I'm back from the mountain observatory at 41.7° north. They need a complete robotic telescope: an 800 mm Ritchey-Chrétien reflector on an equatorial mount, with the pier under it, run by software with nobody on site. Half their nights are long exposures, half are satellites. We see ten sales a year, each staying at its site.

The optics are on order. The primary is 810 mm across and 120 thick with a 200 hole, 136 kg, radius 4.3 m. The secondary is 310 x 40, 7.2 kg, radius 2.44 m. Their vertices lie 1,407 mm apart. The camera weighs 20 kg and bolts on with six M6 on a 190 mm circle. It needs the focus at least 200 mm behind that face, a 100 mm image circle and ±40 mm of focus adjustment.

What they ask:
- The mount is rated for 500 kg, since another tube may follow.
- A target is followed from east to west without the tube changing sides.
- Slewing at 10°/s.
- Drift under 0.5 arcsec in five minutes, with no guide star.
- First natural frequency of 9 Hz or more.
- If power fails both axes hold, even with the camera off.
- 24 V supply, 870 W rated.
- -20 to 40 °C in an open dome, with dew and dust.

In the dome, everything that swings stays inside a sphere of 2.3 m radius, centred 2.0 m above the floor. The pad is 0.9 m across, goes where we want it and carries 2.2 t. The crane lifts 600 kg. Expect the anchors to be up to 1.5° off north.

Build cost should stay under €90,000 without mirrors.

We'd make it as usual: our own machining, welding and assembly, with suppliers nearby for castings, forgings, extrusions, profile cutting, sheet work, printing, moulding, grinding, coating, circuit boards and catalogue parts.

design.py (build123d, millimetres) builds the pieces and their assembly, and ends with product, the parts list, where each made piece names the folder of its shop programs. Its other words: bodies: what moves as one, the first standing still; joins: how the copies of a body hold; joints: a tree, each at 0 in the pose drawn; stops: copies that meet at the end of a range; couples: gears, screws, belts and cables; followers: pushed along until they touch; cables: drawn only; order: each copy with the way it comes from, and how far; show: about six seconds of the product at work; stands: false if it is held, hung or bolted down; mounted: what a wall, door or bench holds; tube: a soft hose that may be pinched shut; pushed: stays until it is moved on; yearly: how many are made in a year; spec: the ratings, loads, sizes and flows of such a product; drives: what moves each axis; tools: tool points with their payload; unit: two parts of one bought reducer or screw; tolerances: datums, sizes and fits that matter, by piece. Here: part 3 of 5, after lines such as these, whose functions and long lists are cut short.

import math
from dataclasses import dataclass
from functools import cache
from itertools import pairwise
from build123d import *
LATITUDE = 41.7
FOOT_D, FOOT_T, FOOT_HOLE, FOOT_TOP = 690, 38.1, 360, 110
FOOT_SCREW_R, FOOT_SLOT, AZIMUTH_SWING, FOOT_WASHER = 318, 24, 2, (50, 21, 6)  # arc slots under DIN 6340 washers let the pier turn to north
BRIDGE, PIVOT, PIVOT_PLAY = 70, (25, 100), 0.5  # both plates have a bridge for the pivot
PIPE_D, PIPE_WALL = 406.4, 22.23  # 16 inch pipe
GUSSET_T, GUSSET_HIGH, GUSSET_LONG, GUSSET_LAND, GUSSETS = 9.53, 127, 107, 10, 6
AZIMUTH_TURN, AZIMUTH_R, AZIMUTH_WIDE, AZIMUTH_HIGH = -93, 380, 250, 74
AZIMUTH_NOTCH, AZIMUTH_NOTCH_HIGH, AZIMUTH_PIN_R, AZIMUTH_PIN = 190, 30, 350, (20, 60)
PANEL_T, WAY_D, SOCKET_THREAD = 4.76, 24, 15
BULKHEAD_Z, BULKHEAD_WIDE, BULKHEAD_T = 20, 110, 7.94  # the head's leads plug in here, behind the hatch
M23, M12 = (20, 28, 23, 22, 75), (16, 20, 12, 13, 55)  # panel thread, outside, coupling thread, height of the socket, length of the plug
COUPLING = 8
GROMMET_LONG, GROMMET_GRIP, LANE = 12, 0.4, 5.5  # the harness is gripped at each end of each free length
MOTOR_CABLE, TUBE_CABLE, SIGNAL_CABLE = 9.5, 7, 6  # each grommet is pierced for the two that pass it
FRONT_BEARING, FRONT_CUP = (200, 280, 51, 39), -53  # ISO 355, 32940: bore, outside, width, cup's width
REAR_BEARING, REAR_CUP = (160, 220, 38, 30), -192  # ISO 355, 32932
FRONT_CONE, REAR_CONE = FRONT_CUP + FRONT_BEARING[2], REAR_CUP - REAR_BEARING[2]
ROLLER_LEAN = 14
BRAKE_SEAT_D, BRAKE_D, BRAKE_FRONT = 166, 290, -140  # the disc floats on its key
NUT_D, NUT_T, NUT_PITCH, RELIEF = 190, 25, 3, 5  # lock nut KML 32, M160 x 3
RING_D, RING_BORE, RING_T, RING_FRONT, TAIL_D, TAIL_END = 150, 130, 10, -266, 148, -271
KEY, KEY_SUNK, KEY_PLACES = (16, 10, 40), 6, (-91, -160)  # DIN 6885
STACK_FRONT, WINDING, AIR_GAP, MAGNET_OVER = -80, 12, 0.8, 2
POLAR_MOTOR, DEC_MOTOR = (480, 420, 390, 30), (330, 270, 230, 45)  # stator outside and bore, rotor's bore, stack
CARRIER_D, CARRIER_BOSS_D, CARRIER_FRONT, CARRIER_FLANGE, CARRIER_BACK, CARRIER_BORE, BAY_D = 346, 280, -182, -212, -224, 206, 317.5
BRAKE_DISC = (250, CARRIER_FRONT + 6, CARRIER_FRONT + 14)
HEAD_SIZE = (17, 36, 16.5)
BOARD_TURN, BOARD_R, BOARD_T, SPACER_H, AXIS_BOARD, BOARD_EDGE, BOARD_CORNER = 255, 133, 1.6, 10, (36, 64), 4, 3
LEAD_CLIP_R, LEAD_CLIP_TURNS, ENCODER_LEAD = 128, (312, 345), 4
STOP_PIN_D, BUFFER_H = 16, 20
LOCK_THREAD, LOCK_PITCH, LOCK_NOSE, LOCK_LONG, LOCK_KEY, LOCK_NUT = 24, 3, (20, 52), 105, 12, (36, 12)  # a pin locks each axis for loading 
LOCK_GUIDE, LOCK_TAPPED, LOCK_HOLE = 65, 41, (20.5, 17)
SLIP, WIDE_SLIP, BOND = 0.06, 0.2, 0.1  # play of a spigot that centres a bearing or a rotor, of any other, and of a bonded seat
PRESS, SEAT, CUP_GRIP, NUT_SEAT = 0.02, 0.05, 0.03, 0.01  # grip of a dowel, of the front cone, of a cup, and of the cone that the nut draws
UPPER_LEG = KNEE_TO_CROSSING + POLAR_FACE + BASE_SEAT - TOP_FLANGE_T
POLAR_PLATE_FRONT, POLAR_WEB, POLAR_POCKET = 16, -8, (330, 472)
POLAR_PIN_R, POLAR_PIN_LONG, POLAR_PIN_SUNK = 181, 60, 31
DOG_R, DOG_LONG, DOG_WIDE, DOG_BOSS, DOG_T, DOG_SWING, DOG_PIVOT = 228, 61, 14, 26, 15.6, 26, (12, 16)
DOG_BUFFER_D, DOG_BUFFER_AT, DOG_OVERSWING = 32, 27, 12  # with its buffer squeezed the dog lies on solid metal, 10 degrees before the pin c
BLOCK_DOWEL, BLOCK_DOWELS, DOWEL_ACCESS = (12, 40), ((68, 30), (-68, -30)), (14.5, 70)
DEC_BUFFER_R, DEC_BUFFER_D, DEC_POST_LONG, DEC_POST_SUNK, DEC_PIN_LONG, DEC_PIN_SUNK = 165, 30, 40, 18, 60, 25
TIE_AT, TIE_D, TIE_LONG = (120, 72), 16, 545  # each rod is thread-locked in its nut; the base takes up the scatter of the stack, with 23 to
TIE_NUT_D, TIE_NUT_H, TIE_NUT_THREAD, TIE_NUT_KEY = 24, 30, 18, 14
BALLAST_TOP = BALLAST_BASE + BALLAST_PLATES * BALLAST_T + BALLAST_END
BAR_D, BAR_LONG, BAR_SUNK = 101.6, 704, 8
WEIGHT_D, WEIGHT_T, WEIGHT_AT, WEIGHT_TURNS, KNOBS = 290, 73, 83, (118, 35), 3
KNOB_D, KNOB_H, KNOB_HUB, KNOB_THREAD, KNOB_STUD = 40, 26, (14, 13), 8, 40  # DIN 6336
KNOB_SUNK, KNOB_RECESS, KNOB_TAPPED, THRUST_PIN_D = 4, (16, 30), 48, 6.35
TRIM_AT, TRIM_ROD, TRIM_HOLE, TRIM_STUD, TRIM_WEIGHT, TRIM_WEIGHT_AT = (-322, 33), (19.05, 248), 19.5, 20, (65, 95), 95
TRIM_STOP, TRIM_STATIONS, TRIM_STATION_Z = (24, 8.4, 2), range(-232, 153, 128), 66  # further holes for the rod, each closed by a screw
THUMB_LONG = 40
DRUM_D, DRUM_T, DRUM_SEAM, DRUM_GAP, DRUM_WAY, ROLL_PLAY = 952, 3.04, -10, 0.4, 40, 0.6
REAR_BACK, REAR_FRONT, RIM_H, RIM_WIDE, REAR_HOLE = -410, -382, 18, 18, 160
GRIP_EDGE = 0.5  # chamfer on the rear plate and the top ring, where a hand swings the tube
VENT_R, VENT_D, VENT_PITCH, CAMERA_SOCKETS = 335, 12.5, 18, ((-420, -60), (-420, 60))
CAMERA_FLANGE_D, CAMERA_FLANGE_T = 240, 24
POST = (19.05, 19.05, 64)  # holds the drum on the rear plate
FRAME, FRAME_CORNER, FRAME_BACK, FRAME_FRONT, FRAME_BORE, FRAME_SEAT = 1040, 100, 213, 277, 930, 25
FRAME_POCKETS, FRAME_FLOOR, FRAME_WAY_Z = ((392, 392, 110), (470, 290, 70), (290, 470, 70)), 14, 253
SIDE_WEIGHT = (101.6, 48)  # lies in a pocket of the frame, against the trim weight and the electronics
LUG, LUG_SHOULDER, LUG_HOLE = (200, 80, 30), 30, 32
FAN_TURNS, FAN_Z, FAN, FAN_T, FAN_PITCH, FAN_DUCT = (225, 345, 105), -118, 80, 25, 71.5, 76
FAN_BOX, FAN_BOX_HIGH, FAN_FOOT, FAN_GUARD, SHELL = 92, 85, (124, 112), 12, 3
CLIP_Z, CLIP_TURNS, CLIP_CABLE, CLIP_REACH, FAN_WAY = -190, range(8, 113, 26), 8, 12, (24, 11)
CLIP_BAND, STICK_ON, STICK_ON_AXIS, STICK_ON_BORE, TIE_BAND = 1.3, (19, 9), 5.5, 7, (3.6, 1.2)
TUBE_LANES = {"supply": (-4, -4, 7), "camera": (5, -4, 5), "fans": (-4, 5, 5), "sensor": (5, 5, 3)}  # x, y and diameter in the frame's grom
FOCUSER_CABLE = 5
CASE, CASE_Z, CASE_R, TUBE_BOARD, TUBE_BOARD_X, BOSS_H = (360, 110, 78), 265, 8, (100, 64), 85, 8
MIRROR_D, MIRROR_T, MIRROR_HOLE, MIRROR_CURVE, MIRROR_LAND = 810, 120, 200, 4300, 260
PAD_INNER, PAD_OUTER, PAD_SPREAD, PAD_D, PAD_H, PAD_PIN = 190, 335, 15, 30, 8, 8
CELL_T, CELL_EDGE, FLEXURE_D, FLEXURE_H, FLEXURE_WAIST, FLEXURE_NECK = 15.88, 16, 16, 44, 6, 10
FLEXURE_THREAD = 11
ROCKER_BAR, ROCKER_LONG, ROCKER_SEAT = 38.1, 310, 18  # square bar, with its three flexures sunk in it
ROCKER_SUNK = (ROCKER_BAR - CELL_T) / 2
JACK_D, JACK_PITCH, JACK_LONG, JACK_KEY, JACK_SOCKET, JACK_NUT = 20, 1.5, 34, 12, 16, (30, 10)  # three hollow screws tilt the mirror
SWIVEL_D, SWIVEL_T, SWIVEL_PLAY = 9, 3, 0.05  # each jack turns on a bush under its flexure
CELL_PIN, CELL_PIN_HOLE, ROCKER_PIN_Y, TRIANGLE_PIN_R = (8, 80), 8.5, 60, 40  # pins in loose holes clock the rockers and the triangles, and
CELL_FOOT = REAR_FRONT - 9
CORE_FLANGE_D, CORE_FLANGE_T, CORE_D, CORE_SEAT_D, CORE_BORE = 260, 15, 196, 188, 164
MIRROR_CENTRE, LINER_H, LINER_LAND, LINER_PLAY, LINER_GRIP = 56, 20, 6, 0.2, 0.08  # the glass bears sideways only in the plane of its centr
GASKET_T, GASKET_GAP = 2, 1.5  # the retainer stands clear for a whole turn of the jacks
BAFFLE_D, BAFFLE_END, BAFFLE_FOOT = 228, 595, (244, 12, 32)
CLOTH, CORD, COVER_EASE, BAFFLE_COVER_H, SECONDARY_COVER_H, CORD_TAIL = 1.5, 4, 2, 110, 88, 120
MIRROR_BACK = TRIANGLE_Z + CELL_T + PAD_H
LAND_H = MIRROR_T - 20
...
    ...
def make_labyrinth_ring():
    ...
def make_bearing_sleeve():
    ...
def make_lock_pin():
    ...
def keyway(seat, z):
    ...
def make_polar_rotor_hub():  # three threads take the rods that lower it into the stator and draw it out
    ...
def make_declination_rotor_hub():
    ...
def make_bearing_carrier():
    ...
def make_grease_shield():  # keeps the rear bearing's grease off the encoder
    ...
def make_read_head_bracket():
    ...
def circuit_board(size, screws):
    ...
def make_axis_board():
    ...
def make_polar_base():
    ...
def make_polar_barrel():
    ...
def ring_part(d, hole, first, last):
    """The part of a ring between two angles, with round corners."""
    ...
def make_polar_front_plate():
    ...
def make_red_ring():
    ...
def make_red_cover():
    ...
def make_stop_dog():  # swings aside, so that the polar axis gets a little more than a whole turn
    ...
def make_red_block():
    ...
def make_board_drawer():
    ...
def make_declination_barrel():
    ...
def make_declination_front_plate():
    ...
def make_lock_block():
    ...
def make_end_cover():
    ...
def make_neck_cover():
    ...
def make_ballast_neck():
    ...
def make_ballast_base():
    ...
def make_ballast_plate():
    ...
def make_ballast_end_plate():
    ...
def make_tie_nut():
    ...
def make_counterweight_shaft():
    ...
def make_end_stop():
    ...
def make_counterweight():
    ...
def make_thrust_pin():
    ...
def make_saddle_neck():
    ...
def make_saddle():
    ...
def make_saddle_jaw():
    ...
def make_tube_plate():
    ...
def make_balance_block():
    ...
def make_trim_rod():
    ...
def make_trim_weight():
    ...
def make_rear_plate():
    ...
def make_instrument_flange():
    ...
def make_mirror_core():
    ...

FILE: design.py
def make_mirror_liner():  # the mirror tilts and slides on its crown, whose flanks lead it in
    hole, crown, low, high = CORE_SEAT_D - LINER_GRIP, MIRROR_HOLE - LINER_PLAY - LINER_GRIP, (LINER_H - LINER_LAND) / 2, (LINER_H + LINER_LAND) / 2
    with BuildPart() as liner:
        revolve(half_section((hole, 0, 1), (CORE_D, 0), (crown, low), (crown, high), (CORE_D, LINER_H), (hole, LINER_H)), Axis.Z)
    return liner.part

def make_liner_spacer():  # keeps the liner on its shoulder
    with BuildPart() as spacer:
        extrude(annulus(CORE_D - 1, CORE_SEAT_D + WIDE_SLIP), SPACER_LONG)
    return spacer.part


def make_mirror_gasket():
    with BuildPart() as gasket:
        extrude(annulus(BAFFLE_FOOT[0], MIRROR_HOLE), GASKET_T)
    return gasket.part


def make_collimation_jack():
    with BuildPart() as jack:
        revolve(half_section((SWIVEL_D, 0), (JACK_D, 0), (JACK_D, -JACK_LONG, 1), (JACK_KEY, -JACK_LONG), (JACK_KEY, JACK_SOCKET - JACK_LONG), (SWIVEL_D, JACK_SOCKET - JACK_LONG)), Axis.Z)
        with BuildSketch(Plane.XY.offset(-JACK_LONG)):
            RegularPolygon(JACK_KEY / 2 + 0.08, 6, major_radius=False)
        extrude(amount=JACK_SOCKET, mode=Mode.SUBTRACT)
    return jack.part


def make_swivel_bush():  # the cell screw clamps it to the flexure, and leaves the jack free
    hole, shank, end = CELL_SCREWS.d + 0.2, SWIVEL_D - 0.1, SWIVEL_T - CELL_SCREWS.grip
    with BuildPart() as bush:
        revolve(half_section((hole, end), (shank, end, 0.3), (shank, 0), (FLEXURE_D, 0), (FLEXURE_D, SWIVEL_T), (hole, SWIVEL_T)), Axis.Z)
    return bush.part


def make_flexure():  # its waist is the pivot of a rocker or a triangle
    low, high = (FLEXURE_H - FLEXURE_NECK) / 2, (FLEXURE_H + FLEXURE_NECK) / 2
    with BuildPart() as flexure:
        revolve(half_section((0, 0), (FLEXURE_D, 0), (FLEXURE_D, low), (FLEXURE_WAIST, low), (FLEXURE_WAIST, high), (FLEXURE_D, high), (FLEXURE_D, FLEXURE_H), (0, FLEXURE_H)), Axis.Z)
        tap_blind([FLIP, Pos(0, 0, FLEXURE_H)], 6, FLEXURE_THREAD)
    return flexure.part


def make_rocker():
    with BuildPart() as rocker:
        with BuildSketch(Plane.XY.offset(-ROCKER_SUNK)):
            Rectangle(ROCKER_BAR, ROCKER_LONG)
        extrude(amount=ROCKER_BAR)
        drill(ROCKER_SEATS, ROCKER_SEAT, ROCKER_SUNK)
        ROCKER_SCREWS.clearance()
        drill(deeper(ROCKER_PINS, -ROCKER_BAR), CELL_PIN[0] - PRESS, ROCKER_BAR)
    return rocker.part


def make_triangle():
    with BuildPart() as triangle:
        with BuildSketch():
            Polygon(*[(p.position.X, p.position.Y) for p in PADS], align=None)
            offset(amount=CELL_EDGE)
        extrude(amount=CELL_T)
        drill(PADS, PAD_PIN, CELL_T)
        drill(axial(TRIANGLE_PIN_R, (-120, 120), CELL_T), CELL_PIN_HOLE, CELL_T)  # one for each end of a rocker
        TRIANGLE_SCREW.clearance()
    return triangle.part


def make_mirror_pad():
    with BuildPart() as pad:
        revolve(half_section((0, -10), (PAD_PIN + 0.08, -10, 0.8), (PAD_PIN + 0.08, 0), (PAD_D, 0), (PAD_D, PAD_H), (0, PAD_H)), Axis.Z)
    return pad.part


def make_baffle_foot():  # also keeps the mirror on its pads
    d, thick, high = BAFFLE_FOOT
    spigot = BAFFLE_D - 2 * DRUM_T - ROLL_PLAY
    with BuildPart() as foot:
        revolve(half_section((CORE_BORE, 0), (d, 0, 1), (d, thick), (spigot, thick), (spigot, thick + high, 1), (spigot - 16, thick + high), (spigot - 16, thick), (CORE_BORE, thick)), Axis.Z)
        BAFFLE_FOOT_SCREWS.clearance()
        BAFFLE_SCREWS.threads(Pos(0, 0, -CORE_TOP), through=9)
    return foot.part


def rolled_shell(d, long):
    """Rolled from sheet, and welded along the gap."""
    with BuildPart() as shell:
        extrude(annulus(d, d - 2 * DRUM_T), long)
        Box(d, DRUM_GAP, long, align=(Align.MAX, Align.CENTER, Align.MIN), mode=Mode.SUBTRACT)
    return shell.part


def make_primary_baffle():
    with BuildPart() as baffle:
        add(rolled_shell(BAFFLE_D, BAFFLE_END - BAFFLE_BACK))
        BAFFLE_SCREWS.clearance(Pos(0, 0, -BAFFLE_BACK), DRUM_T + 1)
    return baffle.part


def dust_cover(d, high):  # sewn from a disc and a band, with the cord in its hem
    with BuildPart() as cover:
        extrude(annulus(d + 2 * CLOTH, z=-high), high + CLOTH)
        fillet(cover.edges().group_by(Axis.Z)[-1], 2 * CLOTH)
        extrude(annulus(d, z=-high), high, mode=Mode.SUBTRACT)
    return cover.part


def make_baffle_dust_cover():
    return dust_cover(BAFFLE_D + COVER_EASE, BAFFLE_COVER_H)


def make_secondary_dust_cover():
    return dust_cover(HOUSING_D + COVER_EASE, SECONDARY_COVER_H)


def make_drum_post():
    with BuildPart() as post:
        Box(*POST, align=UP)
        POST_SCREW.threads()
        DRUM_REAR_SCREWS.threads()
    return post.part


def make_drum():  # the seam lies under the tube plate
    own = DRUM.inverse()
    with BuildPart() as drum:
        add(rolled_shell(DRUM_D, DRUM_LONG))
        for d in {d for _, d in DRUM_OPENINGS}:
            drill([own * p for p, size in DRUM_OPENINGS if size == d], d, 3 * DRUM_T)
        drill(deeper(within([own], within(FANS, FAN_BOX_SCREWS.places)), FAN_BOX_SCREWS.grip) + deeper(within([own], within(CLIPS + INNER_CLIPS, CLIP_SCREW.places)), CLIP_SCREW.grip), CLIP_SCREW.d, 2 * DRUM_T)
    return drum.part


def mortises(places, z):
    with BuildSketch(Plane.XY.offset(z)) as slots:
        with Locations(*places):
            SlotOverall(TENON[0] + TENON_PLAY, TENON[1] + TENON_PLAY)
    return slots.sketch


def make_side_weight():
    with BuildPart() as weight:
        extrude(annulus(SIDE_WEIGHT[0]), SIDE_WEIGHT[1])
        SIDE_WEIGHT_SCREW.clearance()
    return weight.part


def make_centre_frame():
    with BuildPart() as frame:
        with BuildSketch(Plane.XY.offset(FRAME_BACK)) as outline:
            Rectangle(FRAME, FRAME)
            chamfer(outline.vertices(), FRAME_CORNER)
            Circle(FRAME_BORE / 2, mode=Mode.SUBTRACT)
        extrude(amount=FRAME_FRONT - FRAME_BACK)
        extrude(annulus(DRUM_D + ROLL_PLAY, z=FRAME_BACK), FRAME_SEAT, mode=Mode.SUBTRACT)
        for x, y, d in FRAME_POCKETS:
            drill(corners(x, y, FRAME_FRONT), d, FRAME_FRONT - FRAME_BACK - FRAME_FLOOR)
        drill(radial(FRAME / 2, [-90], FRAME_WAY_Z), WAY_D, (FRAME - FRAME_BORE) / 2 + 1)  # cable way
        extrude(mortises(STRUT_FEET, FRAME_FRONT), -TENON[2] - 0.5, mode=Mode.SUBTRACT)
        SIDE_WEIGHT_SCREW.threads(SIDE_WEIGHT_AT, through=FRAME_FLOOR)
        FRAME_SCREWS.clearance()
        STRUT_FOOT_SCREWS.clearance()
        DRUM_FRONT_SCREWS.threads()
        CASE_SCREWS.threads(CASE_AT)
        LUG_SCREWS.threads(LUG_AT)
    return frame.part


def make_lifting_lug():
    long, high, thick = LUG
    with BuildPart() as lug:
        with BuildSketch(Plane.XZ) as outline:
            Polygon((-long / 2, 0), (long / 2, 0), (long / 2, high - LUG_SHOULDER), (long / 2 - 40, high - LUG_SHOULDER), (long / 2 - 55, high),
                    (55 - long / 2, high), (40 - long / 2, high - LUG_SHOULDER), (-long / 2, high - LUG_SHOULDER), align=None)
            fillet(outline.vertices().filter_by(lambda v: abs(v.X) < long / 2 - 1), 8)
            with Locations((0, high - LUG_HOLE)):
                Circle(LUG_HOLE / 2, mode=Mode.SUBTRACT)
        extrude(amount=thick / 2, both=True)
        LUG_SCREWS.clearance()
    return lug.part


def make_fan_box():
    inside = FAN_BOX - 2 * SHELL
    with BuildPart() as box:
        add(saddled_box((FAN_BOX, FAN_BOX), FAN_BOX_HIGH, FAN_FOOT, DRUM_D))
        with BuildSketch(Plane.XY.offset(FAN_BOX_HIGH - FAN_GUARD)):
            RectangleRounded(inside, inside, 3)
        extrude(amount=-FAN_BOX_HIGH, mode=Mode.SUBTRACT)
        with BuildSketch(Plane.XY.offset(FAN_BOX_HIGH - FAN_GUARD)):
            RectangleRounded(inside, inside, 3)
            with Locations(*[(p.position.X, p.position.Y) for p in FAN_SCREWS.places]):
                RectangleRounded(18, 18, 4, mode=Mode.SUBTRACT)
        extrude(amount=FAN_GUARD - SHELL, mode=Mode.SUBTRACT)
        with BuildSketch(Plane.XY.offset(FAN_BOX_HIGH)):  # grille: slats and a diagonal bar
            with GridLocations(10, 0, 8, 1):
                Rectangle(6.5, inside - 6)
            with Locations(*[(p.position.X, p.position.Y) for p in FAN_SCREWS.places]):
                RectangleRounded(18, 18, 4, mode=Mode.SUBTRACT)
            Rectangle(2 * FAN_BOX, 10, rotation=-45, mode=Mode.SUBTRACT)
        extrude(amount=-SHELL, mode=Mode.SUBTRACT)
        drill([Pos(FAN_BOX / 2, side * FAN_WAY[0], FAN_WAY[1]) * Rot(0, 90, 0) for side in (-1, 1)], CLIP_CABLE + 3, SHELL + 1)  # the cable comes and goes
        FAN_BOX_SCREWS.clearance(depth=5)
        FAN_SCREWS.threads(FAN_IN_BOX)
    return box.part


def make_electronics_box():
    long, wide, high = CASE
    with BuildPart() as box:
        with BuildSketch():
            RectangleRounded(long, wide, CASE_R)
        extrude(amount=high)
        with BuildSketch(Plane.XY.offset(SHELL)):
            RectangleRounded(long - 2 * SHELL, wide - 2 * SHELL, CASE_R - SHELL)
            with Locations(*[(p.position.X, p.position.Y) for p in LID_SCREWS.places]):
                Circle(CASE_R - SHELL + 0.5, mode=Mode.SUBTRACT)
        extrude(amount=high, mode=Mode.SUBTRACT)
        with Locations(*deeper(within([TUBE_BOARD_AT], TUBE_BOARD_SCREWS.places), BOARD_T + BOSS_H)):
            Cylinder(3.5, BOSS_H, align=UP)
        drill([CASE_WAY], WAY_D, SHELL)
        drill([CASE_OUTLET], FOCUSER_CABLE + 1, SHELL)  # for the focuser's cable
        CASE_SCREWS.clearance()
        LID_SCREWS.threads()
        TUBE_BOARD_SCREWS.threads(TUBE_BOARD_AT)
    return box.part


def make_electronics_lid():
    with BuildPart() as lid:
        with BuildSketch():
            RectangleRounded(*CASE[:2], CASE_R)
        extrude(amount=SHELL)
        fillet(lid.edges().group_by(Axis.Z)[-1], 2)
        LID_SCREWS.clearance(Pos(0, 0, -CASE[2]))
    return lid.part


def make_tube_board():
    return circuit_board(TUBE_BOARD, TUBE_BOARD_SCREWS)


# ---- Truss and top end


def make_strut_end():
    foot = Rot(-STRUT_LEAN, 0, 0)
    with BuildPart() as plug:
        revolve(half_section((0, -10), (STRUT_D, -10), (STRUT_D, PLUG_COLLAR), (STRUT_BORE - 0.2, PLUG_COLLAR), (STRUT_BORE - 0.2, PLUG_LONG, 1), (0, PLUG_LONG)), Axis.Z)
        split(bisect_by=Plane(foot))
        with BuildSketch(Plane(foot)):
            SlotOverall(*TENON[:2])
        extrude(amount=-TENON[2])
        chamfer(plug.faces().filter_by(Plane(foot)).sort_by(Axis.Z)[0].edges(), TENON_EDGE)
        tap_blind([foot * Pos(0, 0, -TENON[2]) * FLIP], 10, 21 + TENON[2])
    return plug.part


def make_top_ring():
    first = 45 - RING_HOLE_PITCH * (RING_HOLES - 1) / 2
    channel = ring_part(TOP_RING_D - 2 * TOP_RING_WALL, TOP_RING_BORE + 2 * TOP_RING_WALL, NODE_ANGLE, 90 - NODE_ANGLE)
    with BuildPart() as ring:
        extrude(annulus(TOP_RING_D, TOP_RING_BORE), TOP_RING_T)
        chamfer(ring.edges().filter_by(GeomType.CIRCLE), GRIP_EDGE)
        for place in axial(0, turns(4), TOP_RING_WALL):
            extrude(place * channel, TOP_RING_T, mode=Mode.SUBTRACT)
        drill(axial(BIG_HOLE[1], [a + k * RING_HOLE_PITCH for a in turns(4, first) for k in range(RING_HOLES)], TOP_RING_WALL), BIG_HOLE[0], TOP_RING_WALL)
        drill(axial(SMALL_HOLE[1], [a + (k + 0.5) * RING_HOLE_PITCH for a in turns(4, first) for k in range(RING_HOLES - 1)], TOP_RING_WALL), SMALL_HOLE[0], TOP_RING_WALL)
        extrude(mortises(STRUT_TOPS, 0), TENON[2] + 0.5, mode=Mode.SUBTRACT)
        deep, floor, end = NODE_RECESS
        with BuildSketch(Plane.XY.offset(NODE_RECESS_Z[0])):
            with PolarLocations((TOP_RING_D + end) / 2 - deep, 4):
                SlotCenterToCenter(floor, end, rotation=90)
        extrude(amount=NODE_RECESS_Z[1] - NODE_RECESS_Z[0], mode=Mode.SUBTRACT)
        tap_blind([p for z in NODE_HOLE_Z for side in (-1, 1) for p in radial(TOP_RING_D / 2, turns(4, side * NODE_HOLE_TURN), z)], 6, 10)  # for a light shroud
        STRUT_TOP_SCREWS.clearance()
        VANE_TIP_SCREWS.clearance()
    return ring.part


def make_spider_vane():
    root, bar, tip, own = VANE_BAR - VANE_ROOT, VANE_BAR, TOP_RING_BORE / 2 - 0.03, VANES[0].inverse()
    under = lambda x: VANE_TOP - 5 - (x - bar) * math.tan(VANE_SLOPE) - VANE_CHORD  # the upper chord's lower edge
    low, (near, far) = VANE_LOW + VANE_CHORD, VANE_BRACE
    with BuildPart() as vane:
        with BuildSketch() as outline:
            Polygon((root, HOUSING_FRONT), (bar, HOUSING_FRONT), (bar, VANE_LOW), (VANE_END, VANE_LOW), (VANE_END, VANE_TIP[0]), (tip, VANE_TIP[0]), (tip, VANE_TIP[1]),
                    (VANE_END, VANE_TIP[1]), (bar, VANE_TOP - 5), (bar, VANE_TOP), (root, VANE_TOP), align=None)
            fillet(outline.vertices().filter_by(lambda v: v.Y in (VANE_LOW, VANE_TOP - 5, VANE_TIP[1]) and v.X < tip - 1), 3.5)
            with BuildSketch(mode=Mode.SUBTRACT) as windows:
                Polygon((bar, low), (near - VANE_CHORD, low), (far - VANE_CHORD, under(far - VANE_CHORD)), (bar, under(bar)), align=None)
                Polygon((near + VANE_CHORD, low), (tip - 70, low), (tip - 70, under(tip - 70)), (far + 8, under(far + 8)), align=None)
                fillet(windows.vertices(), 3.5)
        extrude(amount=VANE_T)
        for screws in (VANE_TIP_SCREWS, VANE_BACK_SCREWS, VANE_FRONT_SCREWS):
            screws.threads(own)
    return vane.part


def make_housing_plate():
    with BuildPart() as plate:
        extrude(annulus(HOUSING_PLATE_D, QUILL_D + 4, HOUSING_FLOOR), HOUSING_FRONT - HOUSING_FLOOR)
        drill(deeper(PUCKS, HOUSING_FLOOR - PUCK_TOP), KEY_WAY_D, HOUSING_FRONT - HOUSING_FLOOR)  # the key reaches the pucks' screws
        VANE_BACK_SCREWS.clearance()
        HUB_SCREWS.clearance()
        HOUSING_SCREWS.threads()
    return plate.part


def make_secondary_baffle():
    with BuildPart() as baffle:
        add(rolled_shell(HOUSING_D, HOUSING_FRONT - HOUSING_BACK))
        HOUSING_SCREWS.clearance(Pos(0, 0, -HOUSING_BACK), DRUM_T + 1)
    return baffle.part


def make_focuser_hub():
    seat, long = BUSH[0] + 0.04, BUSH[1]  # the guides are bonded with the quill in them, so that they lie in line
    with BuildPart() as hub:
        revolve(half_section((seat, HOUSING_FRONT, 1), (HUB_D - SLIP, HOUSING_FRONT), (HUB_D - SLIP, HUB_TOP, 1), (seat, HUB_TOP, 1), (seat, HUB_TOP - long), (QUILL_D + 2, HUB_TOP - long),
                             (QUILL_D + 2, HOUSING_FRONT + long), (seat, HOUSING_FRONT + long)), Axis.Z)
        HUB_SCREWS.threads()
    return hub.part


def make_motor_stand():
    d, thick = STAND_FLANGE
    with BuildPart() as stand:
        revolve(half_section((HUB_D, VANE_TOP), (d, VANE_TOP), (d, VANE_TOP + thick), (HUB_D, VANE_TOP + thick), (HUB_D, STAND_TOP), (STAND_BORE, STAND_TOP),
                             (STAND_BORE, HUB_TOP + 0.3), (HUB_D, HUB_TOP + 0.3)), Axis.Z)
        VANE_FRONT_SCREWS.clearance()
        MOTOR_PLATE_SCREWS.threads()
    return stand.part


def make_motor_plate():  # NEMA 17 face
    own = Pos(0, 0, -STAND_TOP)
    with BuildPart() as plate:
        extrude(annulus(MOTOR_PLATE_D, STEPPER_BOSS + 0.4), MOTOR_PLATE_T)
        drill([MOTOR_PLATE_WAY], FOCUSER_CABLE + 4, MOTOR_PLATE_T)
        drill([Pos(GUIDE_PIN_R, 0, MOTOR_PLATE_T)], GUIDE_PIN[0] - PRESS, MOTOR_PLATE_T)
        STEPPER_SCREWS.clearance(own)
        MOTOR_PLATE_SCREWS.clearance(own)
        CAP_SCREWS.threads(own)
    return plate.part


def make_focuser_cap():
    with BuildPart() as cap:
        extrude(annulus(CAP_D, z=-2), CAP_H + 2)
        fillet(cap.edges().group_by(Axis.Z)[-1], 8)
        offset(amount=-SHELL, openings=cap.faces().sort_by(Axis.Z)[0])
        CAP_SCREWS.clearance(Pos(0, 0, -STAND_TOP), SHELL + 1)
    return cap.part


def make_quill():
    d, thick = QUILL_FLANGE
    with BuildPart() as quill:
        revolve(half_section((QUILL_BORE, QUILL_BACK), (d, QUILL_BACK, 1), (d, QUILL_BACK + thick), (QUILL_D, QUILL_BACK + thick, 1), (QUILL_D, QUILL_TOP, 1), (QUILL_BORE, QUILL_TOP)), Axis.Z)
        HOLDER_SCREWS.threads(through=thick)
        QUILL_CAP_SCREWS.threads()
    return quill.part


def guide_slot():
    with BuildSketch() as slot:
        with Locations((GUIDE_PIN_R, 0)):
            SlotCenterToCenter(2, GUIDE_PIN[0] + GUIDE_PLAY)
    return slot.sketch


def make_quill_cap():
    d, thick = QUILL_CAP
    with BuildPart() as cap:
        extrude(annulus(d, 10.5), thick)
        extrude(guide_slot(), thick, mode=Mode.SUBTRACT)
        QUILL_CAP_SCREWS.clearance(Pos(0, 0, -QUILL_TOP))
        NUT_SCREWS.threads(Pos(0, 0, -QUILL_TOP), through=thick)
    return cap.part


def make_secondary_holder():
    own = Pos(0, 0, HOLDER_T - QUILL_BACK)
    with BuildPart() as holder:
        with BuildSketch():
            add(annulus(HOLDER_D, 40))
            with Locations(*axial((KEEPER_R + PUCK_R) / 2, KEEPER_TURNS, 0)):
                SlotCenterToCenter(KEEPER_R - PUCK_R, HOLDER_ARM)
        extrude(amount=HOLDER_T)
        for keeper in KEEPERS:
            KEEPER_SCREW.clearance(own * keeper)
        HOLDER_SCREWS.clearance(own)
        PUCK_SCREWS.clearance(own)
        PUCK_PUSH_SCREWS.threads(own, through=HOLDER_T)
    return holder.part


def make_mirror_keeper():  # catches the secondary if its bonds let go
    head, thick = KEEPER_HEAD
    with BuildPart() as keeper:
        revolve(half_section((0, 0), (KEEPER_D, 0), (KEEPER_D, KEEPER_LONG), (head, KEEPER_LONG, 0.5), (head, KEEPER_LONG + thick), (0, KEEPER_LONG + thick)), Axis.Z)
        KEEPER_SCREW.threads()
    return keeper.part


def make_puck():  # bonded to the secondary's back by a soft pad of silicone
    d, high = PUCK
    with BuildPart() as puck:
        extrude(annulus(d), high)
        tap_blind([FLIP], 5, PUCK_THREAD)
    return puck.part


# ---- Bought pieces


@cache
def make_screw(standard, d, length):
    with BuildPart() as screw:
        shank = [(0, -length), (d, -length, min(0.6, 0.12 * d))]
        if standard == "ISO4762":
            head = {3: 5.5, 4: 7, 5: 8.5, 6: 10, 8: 13}.get(d, 1.6 * d if d == 10 else 1.5 * d)
            top, section = d, [*shank, (d, 0), (head, 0), (head, d, 0.09 * d), (0, d)]
        elif standard == "ISO7380":
            head, top = BUTTON_HEAD[d]
            section = [*shank, (d, 0), (head, 0), (head, 0.15 * top), (0.85 * head, 0.45 * top), (0.5 * head, top), (0, top)]
        elif standard == "ISO10642":
            top, section = 0, [*shank, (d, -0.62 * d), (2.24 * d, 0), (0, 0)]
        elif standard == "TAPPING":
            top, section = 0.8 * d, [(0, -length), (0.2 * d, -length), (d, 0.8 * d - length), (d, 0), (1.9 * d, 0), (1.9 * d, 0.8 * d, 0.3 * d), (0, 0.8 * d)]
        else:
            top, section = 0, [*shank, (d, 0), (0, 0)]
        revolve(half_section(*section), Axis.Z)
        with BuildSketch(Plane.XY.offset(top)):
            RegularPolygon({"ISO4762": 0.4, "ISO4017": 0.75, "ISO4026": 0.25}.get(standard, 0.3) * d, 6, major_radius=False)
        if standard == "ISO4017":
            extrude(amount=0.625 * d)
        else:
            extrude(amount=-0.45 * d, mode=Mode.SUBTRACT)
    return screw.part


def make_tie_rod():
    with BuildPart() as rod:
        revolve(half_section((0, -TIE_LONG), (TIE_D, -TIE_LONG, 0.6), (TIE_D, 0), (0, 0)), Axis.Z)
    return rod.part


@cache
def make_dowel(d, long):
    with BuildPart() as dowel:
        revolve(half_section((0, 0), (d, 0, d / 10), (d, long, d / 10), (0, long)), Axis.Z)
    return dowel.part


@cache
def make_sleeve(d, hole, long):
    with BuildPart() as sleeve:
        extrude(annulus(d, hole), long)
    return sleeve.part


def raceway(bearing, z):
    """Diameter of a taper roller bearing's outer raceway at z from the cup's back."""
    hole, d, wide, _ = bearing
    return (hole + d) / 2 + 0.24 * (d - hole) + 2 * (z - 0.43 * wide) * math.tan(math.radians(ROLLER_LEAN))


@cache
def make_bearing_cup(bearing):
    _, d, _, wide = bearing
    with BuildPart() as cup:
        revolve(half_section((raceway(bearing, 0), 0), (d, 0, 2), (d, wide), (raceway(bearing, wide), wide)), Axis.Z)
    return cup.part


@cache
def make_bearing_cone(bearing):
    hole, d, wide, _ = bearing
    roller, rib = 0.24 * (d - hole), 0.8 * wide
    across = roller / math.cos(math.radians(ROLLER_LEAN))
    track = lambda z: raceway(bearing, z) - 2 * across + 1
    with BuildPart() as cone:
        revolve(half_section((hole, 0), (track(0), 0), (track(rib), rib), (track(rib) + 0.5 * roller, rib), (track(rib) + 0.5 * roller, wide), (hole, wide, 2)), Axis.Z)
        with Locations(*[p * Rot(0, ROLLER_LEAN, 0) for p in axial((raceway(bearing, 0.43 * wide) - across) / 2 - 0.05, turns(30), 0.43 * wide)]):
            Cylinder(roller / 2, 0.58 * wide)
    return cone.part


def make_stator(motor):
    d, hole, _, stack = motor
    back = STACK_FRONT - stack
    with BuildPart() as stator:
        extrude(annulus(d, hole, back), stack)
        for z in (STACK_FRONT, back - WINDING):  # end windings
            extrude(annulus(d - 16, hole + 4, z), WINDING)
        with Locations(*axial((d + hole) / 4, turns(36, 5), STACK_FRONT + WINDING), *axial((d + hole) / 4, turns(36, 5), back - WINDING)):
            Box((d - hole) / 2, 3, WINDING, mode=Mode.SUBTRACT)
    return stator.part


def make_rotor(motor):
    _, d, hole, stack = motor
    with BuildPart() as rotor:
        extrude(annulus(d - 2 * AIR_GAP, hole, hub_back(motor)), stack + 2 * MAGNET_OVER)
        with Locations(*axial(d / 2, turns(42), STACK_FRONT - stack / 2)):  # between the magnets
            Box(12, 2, 2 * stack, mode=Mode.SUBTRACT)
    return rotor.part


def make_brake_body():
    d, back, front = BRAKE_DISC
    with BuildPart() as body:
        revolve(half_section((190, CARRIER_FRONT), (BRAKE_D, CARRIER_FRONT), (BRAKE_D, BRAKE_FRONT, 1), (190, BRAKE_FRONT), (190, front + 0.2), (d + 2, front + 0.2),
                             (d + 2, back - 0.2), (190, back - 0.2)), Axis.Z)
        BRAKE_SCREWS.clearance()
    return body.part


def make_brake_disc():
    d, back, front = BRAKE_DISC
    with BuildPart() as disc:
        extrude(annulus(186, BRAKE_SEAT_D, CARRIER_FRONT + 1), BRAKE_FRONT - CARRIER_FRONT - 2)
        extrude(annulus(d, BRAKE_SEAT_D, back), front - back)
        extrude(keyway(BRAKE_SEAT_D, CARRIER_FRONT), BRAKE_FRONT - CARRIER_FRONT, mode=Mode.SUBTRACT)
    return disc.part


def make_key():
    with BuildPart() as key:
        with BuildSketch():
            SlotOverall(KEY[2], KEY[0])
        extrude(amount=KEY[1])
    return key.part


def make_lock_nut():
    with BuildPart() as nut:
        revolve(half_section((REAR_BEARING[0], 0), (NUT_D, 0, 4), (NUT_D, -NUT_T, 1), (REAR_BEARING[0], -NUT_T)), Axis.Z)
        with Locations(*axial(NUT_D / 2, turns(4), -NUT_T / 2)):
            Box(10, 14, NUT_T, mode=Mode.SUBTRACT)
    return nut.part


def make_thin_nut(d, across, high):
    with BuildPart() as nut:
        revolve(half_section((d, 0), (across + 6, 0, 3), (across + 6, high, 3), (d, high)), Axis.Z)
        with BuildSketch():
            RegularPolygon(across / 2, 6, major_radius=False)
        extrude(amount=high, mode=Mode.INTERSECT)
    return nut.part


def make_encoder_ring():
    with BuildPart() as ring:
        extrude(annulus(RING_D, RING_BORE, RING_FRONT), -RING_T)
        RING_SCREWS.clearance()
    return ring.part


def make_read_head():
    with BuildPart() as head:
        Box(*HEAD_SIZE, align=UP)
        HEAD_SCREWS.clearance()
    return head.part


def make_shoulder_screw():
    d, long = DOG_PIVOT
    with BuildPart() as screw:
        revolve(half_section((0, -16), (d - 2, -16, 0.9), (d - 2, -3), (d - 4, -3), (d - 4, 0), (d - 0.02, 0), (d - 0.02, long), (18, long), (18, long + 8, 0.7), (0, long + 8)), Axis.Z)
        with BuildSketch(Plane.XY.offset(long + 8)):
            RegularPolygon(3, 6, major_radius=False)
        extrude(amount=-5, mode=Mode.SUBTRACT)
    return screw.part


def make_knob():
    hub, high = KNOB_HUB
    with BuildPart() as knob:
        revolve(half_section((0, -KNOB_STUD), (KNOB_THREAD, -KNOB_STUD, 0.75), (KNOB_THREAD, 0), (hub, 0), (hub, high), (KNOB_D, high, 1), (KNOB_D, KNOB_H, 4), (0, KNOB_H)), Axis.Z)
        with Locations(*axial(0.56 * KNOB_D, turns(7), 0)):
            Cylinder(0.15 * KNOB_D, KNOB_H, align=UP, mode=Mode.SUBTRACT)
    return knob.part


def make_thumb_screw():
    with BuildPart() as screw:
        revolve(half_section((0, -THUMB_LONG), (6, -THUMB_LONG, 0.6), (6, 0), (12, 0), (12, 10), (24, 10), (24, 15, 0.6), (0, 15)), Axis.Z)
    return screw.part


@cache
def make_socket(size):
    thread, d, barrel, high, _ = size
    with BuildPart() as socket:
        revolve(half_section((0, -SOCKET_THREAD), (thread, -SOCKET_THREAD, 0.8), (thread, 0), (d, 0), (d, 4, 0.5), (barrel, 4), (barrel, high, 0.5), (barrel - 3, high), (barrel - 3, high - 3), (0, high - 3)), Axis.Z)
        drill(axial(barrel / 4, turns(6), high - 3), 1.5, 6)
    return socket.part


@cache
def make_plug(size):
    _, d, barrel, high, long = size
    mouth = high - COUPLING
    with BuildPart() as plug:
        revolve(half_section((0, high), (barrel, high), (barrel, mouth), (d, mouth, 0.8), (d, high + COUPLING, 0.8), (d - 3, high + COUPLING), (d - 3, mouth + long, 3), (0, mouth + long)), Axis.Z)
    return plug.part

def make_primary_mirror():
    sag = MIRROR_CURVE - math.sqrt(MIRROR_CURVE ** 2 - MIRROR_D ** 2 / 4)
    with BuildPart() as glass:
        with BuildSketch(Plane.XZ):
            with Locations((MIRROR_HOLE / 2, 0)):
                Rectangle((MIRROR_D - MIRROR_HOLE) / 2, MIRROR_T, align=Align.MIN)
            with Locations((0, MIRROR_T - sag + MIRROR_CURVE)):
                Circle(MIRROR_CURVE, mode=Mode.SUBTRACT)
        revolve(axis=Axis.Z)
        extrude(annulus(MIRROR_LAND, z=LAND_H), MIRROR_T, mode=Mode.SUBTRACT)
    return glass.part


def make_secondary_mirror():
    sag = SECONDARY_CURVE - math.sqrt(SECONDARY_CURVE ** 2 - SECONDARY_D ** 2 / 4)
    with BuildPart() as glass:
        with BuildSketch(Plane.XZ):
            with BuildLine():
                Polyline((0, SECONDARY_T), (0, 0), (SECONDARY_D / 2, 0), (SECONDARY_D / 2, SECONDARY_T - sag))
                RadiusArc((0, SECONDARY_T), (SECONDARY_D / 2, SECONDARY_T - sag), SECONDARY_CURVE)
            make_face()
        revolve(axis=Axis.Z)
    return glass.part


def make_fan():
    with BuildPart() as fan:
        with BuildSketch():
            RectangleRounded(FAN, FAN, 4)
            Circle(FAN_DUCT / 2, mode=Mode.SUBTRACT)
        extrude(amount=FAN_T)
        extrude(annulus(34), FAN_T - 1)
        with Locations(*axial(0, (45, 135), 0)):
            Box(FAN, 4, 3, align=UP)
        with Locations(*[p * Rot(40, 0, 0) for p in axial(26, turns(7), FAN_T / 2 + 1)]):
            Box(21, 17, 1.2)
        drill(FAN_SCREWS.places, 4.5, FAN_T)
    return fan.part


def clip_axis(d):
    return d / 2 + CLIP_BAND + 0.1


def make_clip(d):
    with BuildPart() as clip:
        with BuildSketch(Plane.XZ):
            with Locations((0, clip_axis(d))):
                Circle(d / 2 + CLIP_BAND)
            Rectangle(CLIP_REACH + 6, CLIP_SCREW.grip, align=Align.MIN)
            with Locations((0, clip_axis(d))):
                Circle(d / 2, mode=Mode.SUBTRACT)
        extrude(amount=5, both=True)
        CLIP_SCREW.clearance()
    return clip.part


def make_adhesive_clip():
    with BuildPart() as clip:
        Box(*STICK_ON, CLIP_BAND, align=UP)
        with BuildSketch(Plane.YZ):
            with Locations((0, STICK_ON_AXIS)):
                Circle(STICK_ON_BORE / 2 + 1.2)
                Circle(STICK_ON_BORE / 2, mode=Mode.SUBTRACT)
        extrude(amount=4, both=True)
    return clip.part


def make_cable_tie():
    (wide, thick), r = TIE_BAND, STRUT_D / 2
    with BuildPart() as tie:
        with BuildSketch() as bundle:
            Circle(r)
            with Locations((r + FOCUSER_CABLE / 2 + 0.1, 0)):
                Circle(FOCUSER_CABLE / 2)
            make_hull()
        extrude(offset(bundle.sketch, thick, mode=Mode.PRIVATE), wide)
        extrude(bundle.sketch, wide, mode=Mode.SUBTRACT)
        with Locations((0, r + thick / 2, wide / 2)):
            Box(6.4, 4.6, 6.2, align=(Align.CENTER, Align.MIN, Align.CENTER))
    return tie.part


def make_grommet(hole, lanes, long=GROMMET_LONG):
    with BuildPart() as grommet:
        extrude(annulus(hole + GROMMET_GRIP), long)
        for x, y, d in lanes:
            drill([Pos(x, y, long)], d, long)
    return grommet.part


def make_twin_grommet(first, second):
    return make_grommet(WAY_D, [(0, -LANE, first), (0, LANE, second)])


def make_stepper():
    with BuildPart() as motor:
        with BuildSketch() as outline:
            Rectangle(STEPPER, STEPPER)
            chamfer(outline.vertices(), 4.5)
        extrude(amount=-STEPPER_LONG)
        extrude(annulus(STEPPER_BOSS), 2)
        drill([Pos(0, 0, 2)], LEAD_SCREW[0] + 0.1, 9)
        drill(corners(STEPPER_HOLES / 2, STEPPER_HOLES / 2, 0), 3, 4.8)
    return motor.part


def make_lead_screw():
    d, long = LEAD_SCREW
    with BuildPart() as screw:
        revolve(half_section((0, -6.8), (d, -6.8), (d, long, 0.8), (0, long)), Axis.Z)
    return screw.part


def make_lead_nut():
    with BuildPart() as nut:
        extrude(annulus(10.2, LEAD_SCREW[0] + 0.1, -10), 15)
        extrude(annulus(22, LEAD_SCREW[0] + 0.1), NUT_SCREWS.grip)
        NUT_SCREWS.clearance(Pos(0, 0, -QUILL_TOP - QUILL_CAP[1]))
    return nut.part


def make_cord(d, tail=0):
    with BuildPart() as cord:
        Torus((d + CORD) / 2, CORD / 2)
        if tail:
            with Locations(radial((d + CORD) / 2 + 1, [-90], 0)[0] * Rot(0, LATITUDE, 0)):  # it hangs plumb
                Cylinder(0.4 * CORD, tail, align=UP)
    return cord.part


def make_sensor():
    with BuildPart() as sensor:
        Box(20, 12, 5, align=UP)
    return sensor.part


def copies(piece, *places):
    return [place * piece for place in places]


if __name__ == "__main__":
    assembly = Compound(children=[
        Location() * make_foundation_plate(),  # Foundation plate-1
        axial(AZIMUTH_PIN_R - 3, [AZIMUTH_TURN], 0)[0] * make_dowel(*AZIMUTH_PIN),  # Azimuth pin-1
        Location() * make_dowel(*PIVOT),  # Azimuth pivot-1
        Pos(0, 0, FOOT_TOP - FOOT_T) * make_base_flange(),  # Base flange-1
        Pos(0, 0, FOOT_TOP) * make_stub(),  # Stub-1
        KINK * make_middle_leg(),  # Middle leg-1
        KNEE * make_upper_leg(),  # Upper leg-1
        LEG_END_AT * make_leg_end(),  # Leg end-1
        BULKHEAD * Pos(0, 0, PANEL_T - BULKHEAD_T) * make_bulkhead(),  # Bulkhead-1
        LEG_END_AT * HATCH * make_hatch(),  # Hatch-1
        *HATCH_SCREWS.seats(LEG_END_AT * HATCH),  # Hatch screw
        KNEE * Pos(0, 0, UPPER_LEG) * make_top_flange(),  # Top flange-1
        *copies(make_gusset(), *[p * Pos(0, GUSSET_T / 2) * Rot(90, 0, 0) for p in axial(PIPE_D / 2, turns(GUSSETS, 30), FOOT_TOP)]),  # Gusset
        *FOOT_SCREWS.seats(Location()),  # Foot screw
        *copies(make_sleeve(*FOOT_WASHER), *deeper(FOOT_SCREWS.places, FOOT_WASHER[2])),  # Foot washer
        *LEVEL_SCREWS.seats(Location()),  # Levelling screw
        AZIMUTH * make_azimuth_block(),  # Azimuth block-1
        *AZIMUTH_SCREWS.seats(AZIMUTH),  # Azimuth block screw
        *PUSH_SCREWS.seats(AZIMUTH),  # Azimuth push screw
        SOCKETS * make_socket_box(),  # Socket box-1
        *SOCKET_BOX_SCREWS.seats(SOCKETS),  # Socket box screw
        PANEL * make_socket_panel(),  # Socket panel-1
        *PANEL_SCREWS.seats(PANEL),  # Panel screw
        *copies(make_socket(M23), *within([PANEL], PANEL_HOLES[:2])),  # Motor socket
        *copies(make_socket(M12), *within([PANEL], PANEL_HOLES[2:]), *[TUBE * Pos(x, y, REAR_BACK) * FLIP for x, y in CAMERA_SOCKETS]),  # Signal socket
        *copies(make_socket(M23), *within([BULKHEAD], PANEL_HOLES[:2])),  # Motor harness socket
        *copies(make_socket(M12), *SIGNAL_PLUGS),  # Signal harness socket
        *copies(make_plug(M23), *within([BULKHEAD], PANEL_HOLES[:2])),  # Motor plug
        *copies(make_plug(M12), *SIGNAL_PLUGS),  # Signal plug
        STUB_GROMMETS[0] * make_twin_grommet(MOTOR_CABLE, MOTOR_CABLE),  # Motor grommet-1
        *copies(make_twin_grommet(SIGNAL_CABLE, SIGNAL_CABLE), STUB_GROMMETS[1], BLOCK * DEC_WAYS[0]),  # Signal grommet
        *copies(make_twin_grommet(SIGNAL_CABLE, TUBE_CABLE), STUB_GROMMETS[2] * Rot(0, 0, 180), *within([RAIL], SADDLE_GROMMETS)),  # Harness grommet
        BLOCK * DEC_WAYS[1] * make_twin_grommet(MOTOR_CABLE, TUBE_CABLE),  # Power grommet-1
        *PIER_SCREWS.seats(POLAR),  # Pier screw

        *copies(make_hollow_shaft(), *ROTORS),  # Hollow shaft
        *FLANGE_SCREWS.seats(*ROTORS),  # Flange screw with thread lock
        *copies(make_key(), *within(ROTORS, KEYS)),  # Key
        *copies(make_labyrinth_ring(), *ROTORS),  # Labyrinth ring
        *copies(make_bearing_sleeve(), *HOUSINGS),  # Bearing sleeve
        *SLEEVE_SCREWS.seats(*HOUSINGS),  # Bearing sleeve screw
        *copies(make_bearing_cup(FRONT_BEARING), *within(HOUSINGS, [Pos(0, 0, FRONT_CUP)])),  # Front bearing outer ring
        *copies(make_bearing_cone(FRONT_BEARING), *within(ROTORS, [Pos(0, 0, FRONT_CUP)])),  # Front bearing inner ring
        *copies(make_bearing_cup(REAR_BEARING), *within(HOUSINGS, [Pos(0, 0, REAR_CUP) * FLIP])),  # Rear bearing outer ring
        *copies(make_bearing_cone(REAR_BEARING), *within(ROTORS, [Pos(0, 0, REAR_CUP) * FLIP])),  # Rear bearing inner ring
        *copies(make_lock_nut(), *within(ROTORS, [Pos(0, 0, REAR_CONE)])),  # Lock nut
        *copies(make_bearing_carrier(), *HOUSINGS),  # Bearing carrier
        *copies(make_grease_shield(), *within(HOUSINGS, [SHIELD])),  # Grease shield
        *SHIELD_SCREWS.seats(*within(HOUSINGS, [SHIELD])),  # Shield screw
        *copies(make_brake_body(), *HOUSINGS),  # Brake body
        *copies(make_brake_disc(), *ROTORS),  # Brake disc
        *BRAKE_SCREWS.seats(*HOUSINGS),  # Brake screw
        *copies(make_encoder_ring(), *ROTORS),  # Encoder ring
        *RING_SCREWS.seats(*ROTORS),  # Encoder ring screw
        *copies(make_read_head_bracket(), *within(HOUSINGS, [BRACKET])),  # Read head bracket
        *BRACKET_SCREWS.seats(*within(HOUSINGS, [BRACKET])),  # Bracket screw
        *copies(make_read_head(), *within(HOUSINGS, [HEAD])),  # Encoder read head
        *HEAD_SCREWS.seats(*within(HOUSINGS, [HEAD])),  # Read head screw
        *copies(make_axis_board(), POLAR * BOARD, DEC * DRAWER_BOARD),  # Axis board
        *copies(make_clip(ENCODER_LEAD), *within(HOUSINGS, LEAD_CLIPS)),  # Lead clip
        *LEAD_CLIP_SCREW.seats(*within(HOUSINGS, LEAD_CLIPS)),  # Lead clip screw
        *copies(make_lock_pin(), *LOCKS),  # Lock pin
        *copies(make_thin_nut(LOCK_THREAD, *LOCK_NUT), *deeper(LOCKS, -LOCK_GUIDE)),  # Lock pin nut

        POLAR * make_polar_base(),  # Polar base-1
        *BASE_SCREWS.seats(POLAR),  # Polar base screw
        *POLAR_CARRIER_SCREWS.seats(POLAR),  # Polar carrier screw
        POLAR * make_polar_barrel(),  # Polar barrel-1
        POLAR * make_stator(POLAR_MOTOR),  # Polar motor stator-1
        POLAR_ROTOR * make_rotor(POLAR_MOTOR),  # Polar motor rotor-1
        POLAR_ROTOR * make_polar_rotor_hub(),  # Polar rotor hub-1
        *POLAR_HUB_SCREWS.seats(POLAR_ROTOR),  # Polar rotor screw
        POLAR * make_polar_front_plate(),  # Polar front plate-1
        *POLAR_PLATE_SCREWS.seats(POLAR),  # Polar plate screw
        POLAR * make_red_ring(),  # Red ring-1
        *RED_SCREWS.seats(POLAR),  # Red ring screw
        POLAR * Pos(0, 0, POLAR_PLATE_FRONT) * make_red_cover(),  # Red cover-1
        *RED_COVER_SCREWS.seats(POLAR),  # Red cover screw
        POLAR_ROTOR * deeper(POLAR_PIN, POLAR_PIN_SUNK)[0] * make_dowel(STOP_PIN_D, POLAR_PIN_LONG),  # Polar stop pin-1
        POLAR * DOG * Pos(0, 0, (DOG_PIVOT[1] - DOG_T) / 2) * make_stop_dog(),  # Stop dog-1
        POLAR * DOG * make_shoulder_screw(),  # Dog pivot-1
        *copies(make_sleeve(DOG_BUFFER_D, 0, BUFFER_H), *within([POLAR], POLAR_BUFFERS)),  # Stop buffer
        *copies(make_sleeve(6, 3.2, SPACER_H), *deeper(within([POLAR * BOARD], BOARD_SCREWS.places), BOARD_SCREWS.grip)),  # Board spacer
        *BOARD_SCREWS.seats(POLAR * BOARD),  # Axis board screw

        BLOCK * make_red_block(),  # Red block-1
        *BLOCK_SCREWS.seats(BLOCK),  # Block screw
        *copies(make_dowel(*BLOCK_DOWEL), *deeper(within([BLOCK], DOWELS), BLOCK_DOWEL[1] / 2)),  # Block dowel
        DEC * make_declination_barrel(),  # Declination barrel-1
        DEC * make_stator(DEC_MOTOR),  # Declination motor stator-1
        DEC_ROTOR * make_rotor(DEC_MOTOR),  # Declination motor rotor-1
        DEC_ROTOR * make_declination_rotor_hub(),  # Declination rotor hub-1
        *DEC_HUB_SCREWS.seats(DEC_ROTOR),  # Declination rotor screw
        DEC * make_declination_front_plate(),  # Declination front plate-1
        *DEC_PLATE_SCREWS.seats(DEC),  # Declination plate screw
        *DEC_CARRIER_SCREWS.seats(DEC),  # Declination carrier screw
        *LOCK_SCREW.seats(DEC),  # Carrier lock screw
        DEC_ROTOR * deeper(DEC_PIN, DEC_PIN_SUNK)[0] * make_dowel(STOP_PIN_D, DEC_PIN_LONG),  # Declination stop pin-1
        DEC * deeper(DEC_BUFFER, DEC_POST_SUNK)[0] * make_dowel(STOP_PIN_D, DEC_POST_LONG),  # Declination stop post-1
        DEC * DEC_BUFFER[0] * make_sleeve(DEC_BUFFER_D, STOP_PIN_D - GROMMET_GRIP, BUFFER_H),  # Declination buffer-1
        DEC * LOCK_BLOCK_AT * make_lock_block(),  # Lock block-1
        *LOCK_BLOCK_SCREWS.seats(DEC * LOCK_BLOCK_AT),  # Lock block screw
        DEC * DRAWER * make_board_drawer(),  # Board drawer-1
        *DRAWER_SCREWS.seats(DEC * DRAWER),  # Drawer screw
        *DRAWER_BOARD_SCREWS.seats(DEC * DRAWER_BOARD),  # Drawer board screw
        DEC * make_end_cover(),  # End cover-1
        *COVER_SCREWS.seats(DEC),  # End cover screw

        STACK * make_ballast_neck(),  # Ballast neck-1
        STACK * WINDOW * make_neck_cover(),  # Neck cover-1
        *NECK_COVER_SCREWS.seats(STACK * WINDOW),  # Neck cover screw
        STACK * make_ballast_base(),  # Ballast base-1
        *NECK_SCREWS.seats(STACK),  # Neck screw
        *copies(make_ballast_plate(), *within([STACK], PLATES)),  # Ballast plate
        STACK * END_PLATE * make_ballast_end_plate(),  # Ballast end plate-1
        *copies(make_tie_rod(), *within([STACK], corners(*TIE_AT, BALLAST_TOP - TIE_NUT_H + TIE_NUT_THREAD - 1))),  # Tie rod
        *copies(make_tie_nut(), *within([STACK], corners(*TIE_AT, BALLAST_TOP - TIE_NUT_H))),  # Tie nut
        STACK * Pos(0, 0, BALLAST_TOP) * make_counterweight_shaft(),  # Counterweight shaft-1
        *BAR_SCREWS.seats(STACK),  # Shaft screw
        STACK * Pos(0, 0, BALLAST_TOP + BAR_LONG) * make_end_stop(),  # End stop-1
        *END_STOP_SCREW.seats(STACK * Pos(0, 0, BALLAST_TOP + BAR_LONG)),  # End stop screw with thread lock
        *copies(make_counterweight(), *within([STACK], WEIGHTS)),  # Counterweight
        *copies(make_thrust_pin(), *deeper(within(within([STACK], WEIGHTS), KNOB_HOLES), (WEIGHT_D - BAR_D) / 2)),  # Thrust pin
        *copies(make_knob(), *deeper(within(within([STACK], WEIGHTS), KNOB_HOLES), KNOB_SUNK)),  # Clamp knob

        DEC_ROTOR * make_saddle_neck(),  # Saddle neck-1
        RAIL * make_saddle(),  # Saddle-1
        *SADDLE_SCREWS.seats(DEC_ROTOR),  # Saddle screw
        RAIL * make_tube_plate(),  # Tube plate-1
        RAIL * make_saddle_jaw(),  # Saddle jaw-1
        *HEEL_SCREW.seats(RAIL),  # Jaw heel screw
        *SIDE_SCREWS.seats(RAIL),  # Saddle side screw
        *copies(make_balance_block(), *within([RAIL], BALANCE_BLOCKS)),  # Balance block
        *BALANCE_BLOCK_SCREWS.seats(*within([RAIL], BALANCE_BLOCKS)),  # Balance block screw
        *FRONT_BALANCE_SCREW.seats(RAIL),  # Front balance screw
        *REAR_BALANCE_SCREW.seats(RAIL),  # Rear balance screw
        *STATION_SCREWS.seats(RAIL),  # Trim hole screw
        RAIL * TRIM * make_trim_rod(),  # Trim rod-1
        RAIL * TRIM_END * make_sleeve(*TRIM_STOP),  # Trim stop-1
        *TRIM_STOP_SCREW.seats(RAIL * TRIM_END),  # Trim stop screw with thread lock
        RAIL * TRIM * Pos(0, 0, TRIM_WEIGHT_AT) * make_trim_weight(),  # Trim weight-1
        RAIL * TRIM * Pos(0, 0, TRIM_WEIGHT_AT) * deeper(THUMB, (TRIM_WEIGHT[0] - TRIM_ROD[0]) / 2 - THUMB_LONG)[0] * make_thumb_screw(),  # Thumb screw-1

        TUBE * make_rear_plate(),  # Rear plate-1
        *RAIL_REAR_SCREWS.seats(TUBE),  # Rear plate screw
        TUBE * Pos(0, 0, REAR_BACK - CAMERA_FLANGE_T) * make_instrument_flange(),  # Instrument flange-1
        *CAMERA_SCREWS.seats(TUBE),  # Instrument flange screw
        TUBE * make_mirror_core(),  # Mirror core-1
        *CORE_SCREWS.seats(TUBE),  # Core screw
        *copies(make_collimation_jack(), *within([TUBE], JACKS)),  # Collimation jack
        *copies(make_swivel_bush(), *within([TUBE], JACKS)),  # Swivel bush
        *copies(make_thin_nut(JACK_D, *JACK_NUT), *[TUBE * p * FLIP for p in deeper(JACKS, CELL_FOOT - REAR_BACK)]),  # Jack lock nut
        *copies(make_flexure(), *deeper(within([TUBE], ROCKERS + TRIANGLES), FLEXURE_H)),  # Flexure
        *CELL_SCREWS.seats(TUBE),  # Cell screw
        *copies(make_rocker(), *within([TUBE], ROCKERS)),  # Rocker
        *ROCKER_SCREWS.seats(*within([TUBE], ROCKERS)),  # Rocker screw
        *copies(make_dowel(*CELL_PIN), *within(within([TUBE], ROCKERS), ROCKER_PINS)),  # Cell pin
        *copies(make_triangle(), *within([TUBE], TRIANGLES)),  # Triangle
        *TRIANGLE_SCREW.seats(*within([TUBE], TRIANGLES)),  # Triangle screw
        *copies(make_mirror_pad(), *within(within([TUBE], TRIANGLES), PADS)),  # Mirror pad
        TUBE * Pos(0, 0, MIRROR_BACK) * make_primary_mirror(),  # Primary mirror-1
        TUBE * Pos(0, 0, LINER_BACK) * make_mirror_liner(),  # Mirror liner-1
        TUBE * Pos(0, 0, LINER_BACK + LINER_H) * make_liner_spacer(),  # Liner spacer-1
        TUBE * Pos(0, 0, CORE_TOP - GASKET_T) * make_mirror_gasket(),  # Mirror gasket-1
        TUBE * SENSOR * make_sensor(),  # Mirror temperature sensor-1
        TUBE * Pos(0, 0, CORE_TOP) * make_baffle_foot(),  # Baffle foot-1

        *BAFFLE_FOOT_SCREWS.seats(TUBE * Pos(0, 0, CORE_TOP)),  # Baffle foot screw
        TUBE * Pos(0, 0, BAFFLE_BACK) * make_primary_baffle(),  # Primary baffle-1
        *BAFFLE_SCREWS.seats(TUBE),  # Baffle screw
        TUBE * Pos(0, 0, BAFFLE_END) * make_baffle_dust_cover(),  # Baffle dust cover-1
        TUBE * Pos(0, 0, BAFFLE_END - BAFFLE_COVER_H - CORD / 2) * make_cord(BAFFLE_D),  # Baffle cover cord-1
        *copies(make_drum_post(), *within([TUBE], POSTS)),  # Drum post
        *POST_SCREW.seats(*within([TUBE], POSTS)),  # Post screw
        TUBE * DRUM * make_drum(),  # Drum-1
        *DRUM_REAR_SCREWS.seats(*within([TUBE], POSTS)),  # Drum rear screw with thread lock
        *DRUM_FRONT_SCREWS.seats(TUBE),  # Drum front screw with thread lock
        TUBE * make_centre_frame(),  # Centre frame-1
        *FRAME_SCREWS.seats(TUBE),  # Frame screw
        TUBE * SIDE_WEIGHT_AT * make_side_weight(),  # Side weight-1
        *SIDE_WEIGHT_SCREW.seats(TUBE * SIDE_WEIGHT_AT),  # Side weight screw with thread lock
        TUBE * LUG_AT * make_lifting_lug(),  # Lifting lug-1
        *LUG_SCREWS.seats(TUBE * LUG_AT),  # Lug screw
        *copies(make_fan_box(), *within([TUBE], FANS)),  # Fan box
        *FAN_BOX_SCREWS.seats(*within([TUBE], FANS)),  # Fan box screw
        *copies(make_fan(), *within(within([TUBE], FANS), [FAN_IN_BOX])),  # Fan
        *FAN_SCREWS.seats(*within(within([TUBE], FANS), [FAN_IN_BOX])),  # Fan screw
        *copies(make_clip(CLIP_CABLE), *within([TUBE], CLIPS + INNER_CLIPS)),  # Cable clip
        *CLIP_SCREW.seats(*within([TUBE], CLIPS + INNER_CLIPS)),  # Clip screw
        *copies(make_adhesive_clip(), *within([TOP], VANE_CLIPS)),  # Adhesive clip
        *copies(make_cable_tie(), *within([TUBE], STRUT_TIES)),  # Cable tie
        TUBE * CASE_AT * CASE_WAY * Pos(0, 0, -SHELL + (FRAME_BORE - FRAME) / 2) * make_grommet(WAY_D, TUBE_LANES.values()),  # Frame grommet-1
        TUBE * CASE_AT * make_electronics_box(),  # Electronics box-1
        *CASE_SCREWS.seats(TUBE * CASE_AT),  # Box screw
        TUBE * CASE_AT * TUBE_BOARD_AT * make_tube_board(),  # Tube board-1
        *TUBE_BOARD_SCREWS.seats(TUBE * CASE_AT * TUBE_BOARD_AT),  # Tube board screw
        TUBE * CASE_AT * Pos(0, 0, CASE[2]) * make_electronics_lid(),  # Electronics lid-1
        *LID_SCREWS.seats(TUBE * CASE_AT),  # Lid screw

        *copies(make_sleeve(STRUT_D, STRUT_BORE, STRUT_SPAN - 2 * PLUG_COLLAR), *deeper(within([TUBE], STRUTS), -PLUG_COLLAR)),  # Strut
        *copies(make_strut_end(), *within(within([TUBE], STRUTS), PLUGS)),  # Strut end
        *STRUT_FOOT_SCREWS.seats(TUBE),  # Strut foot screw
        *STRUT_TOP_SCREWS.seats(TOP),  # Strut top screw
        TOP * make_top_ring(),  # Top ring-1
        *copies(make_spider_vane(), *within([TOP], VANES)),  # Spider vane
        *VANE_TIP_SCREWS.seats(TOP),  # Vane tip screw
        *VANE_BACK_SCREWS.seats(TOP),  # Vane back screw
        *VANE_FRONT_SCREWS.seats(TOP),  # Vane front screw
        TOP * make_housing_plate(),  # Housing plate-1
        TOP * Pos(0, 0, HOUSING_BACK) * make_secondary_baffle(),  # Secondary baffle-1
        *HOUSING_SCREWS.seats(TOP),  # Housing screw
        TOP * Pos(0, 0, HOUSING_BACK) * FLIP * make_secondary_dust_cover(),  # Secondary dust cover-1
        TOP * Pos(0, 0, HOUSING_BACK + SECONDARY_COVER_H + CORD / 2) * make_cord(HOUSING_D, CORD_TAIL),  # Secondary cover cord-1
        TOP * make_focuser_hub(),  # Focuser hub-1
        *HUB_SCREWS.seats(TOP),  # Hub screw
        *copies(make_sleeve(BUSH[0], QUILL_D, BUSH[1]), TOP * Pos(0, 0, HOUSING_FRONT), TOP * Pos(0, 0, HUB_TOP - BUSH[1])),  # Quill bush
        TOP * Pos(GUIDE_PIN_R, 0, STAND_TOP + MOTOR_PLATE_T - GUIDE_PIN[1]) * make_dowel(*GUIDE_PIN),  # Guide pin-1
        TOP * make_motor_stand(),  # Motor stand-1
        TOP * Pos(0, 0, STAND_TOP) * make_motor_plate(),  # Motor plate-1
        TOP * Pos(0, 0, STAND_TOP - MOTOR_PLATE_T) * MOTOR_PLATE_WAY * make_grommet(FOCUSER_CABLE + 4, [(0, 0, FOCUSER_CABLE)], MOTOR_PLATE_T),  # Focuser grommet-1
        *MOTOR_PLATE_SCREWS.seats(TOP),  # Motor plate screw
        TOP * STEPPER_AT * make_stepper(),  # Focus motor-1
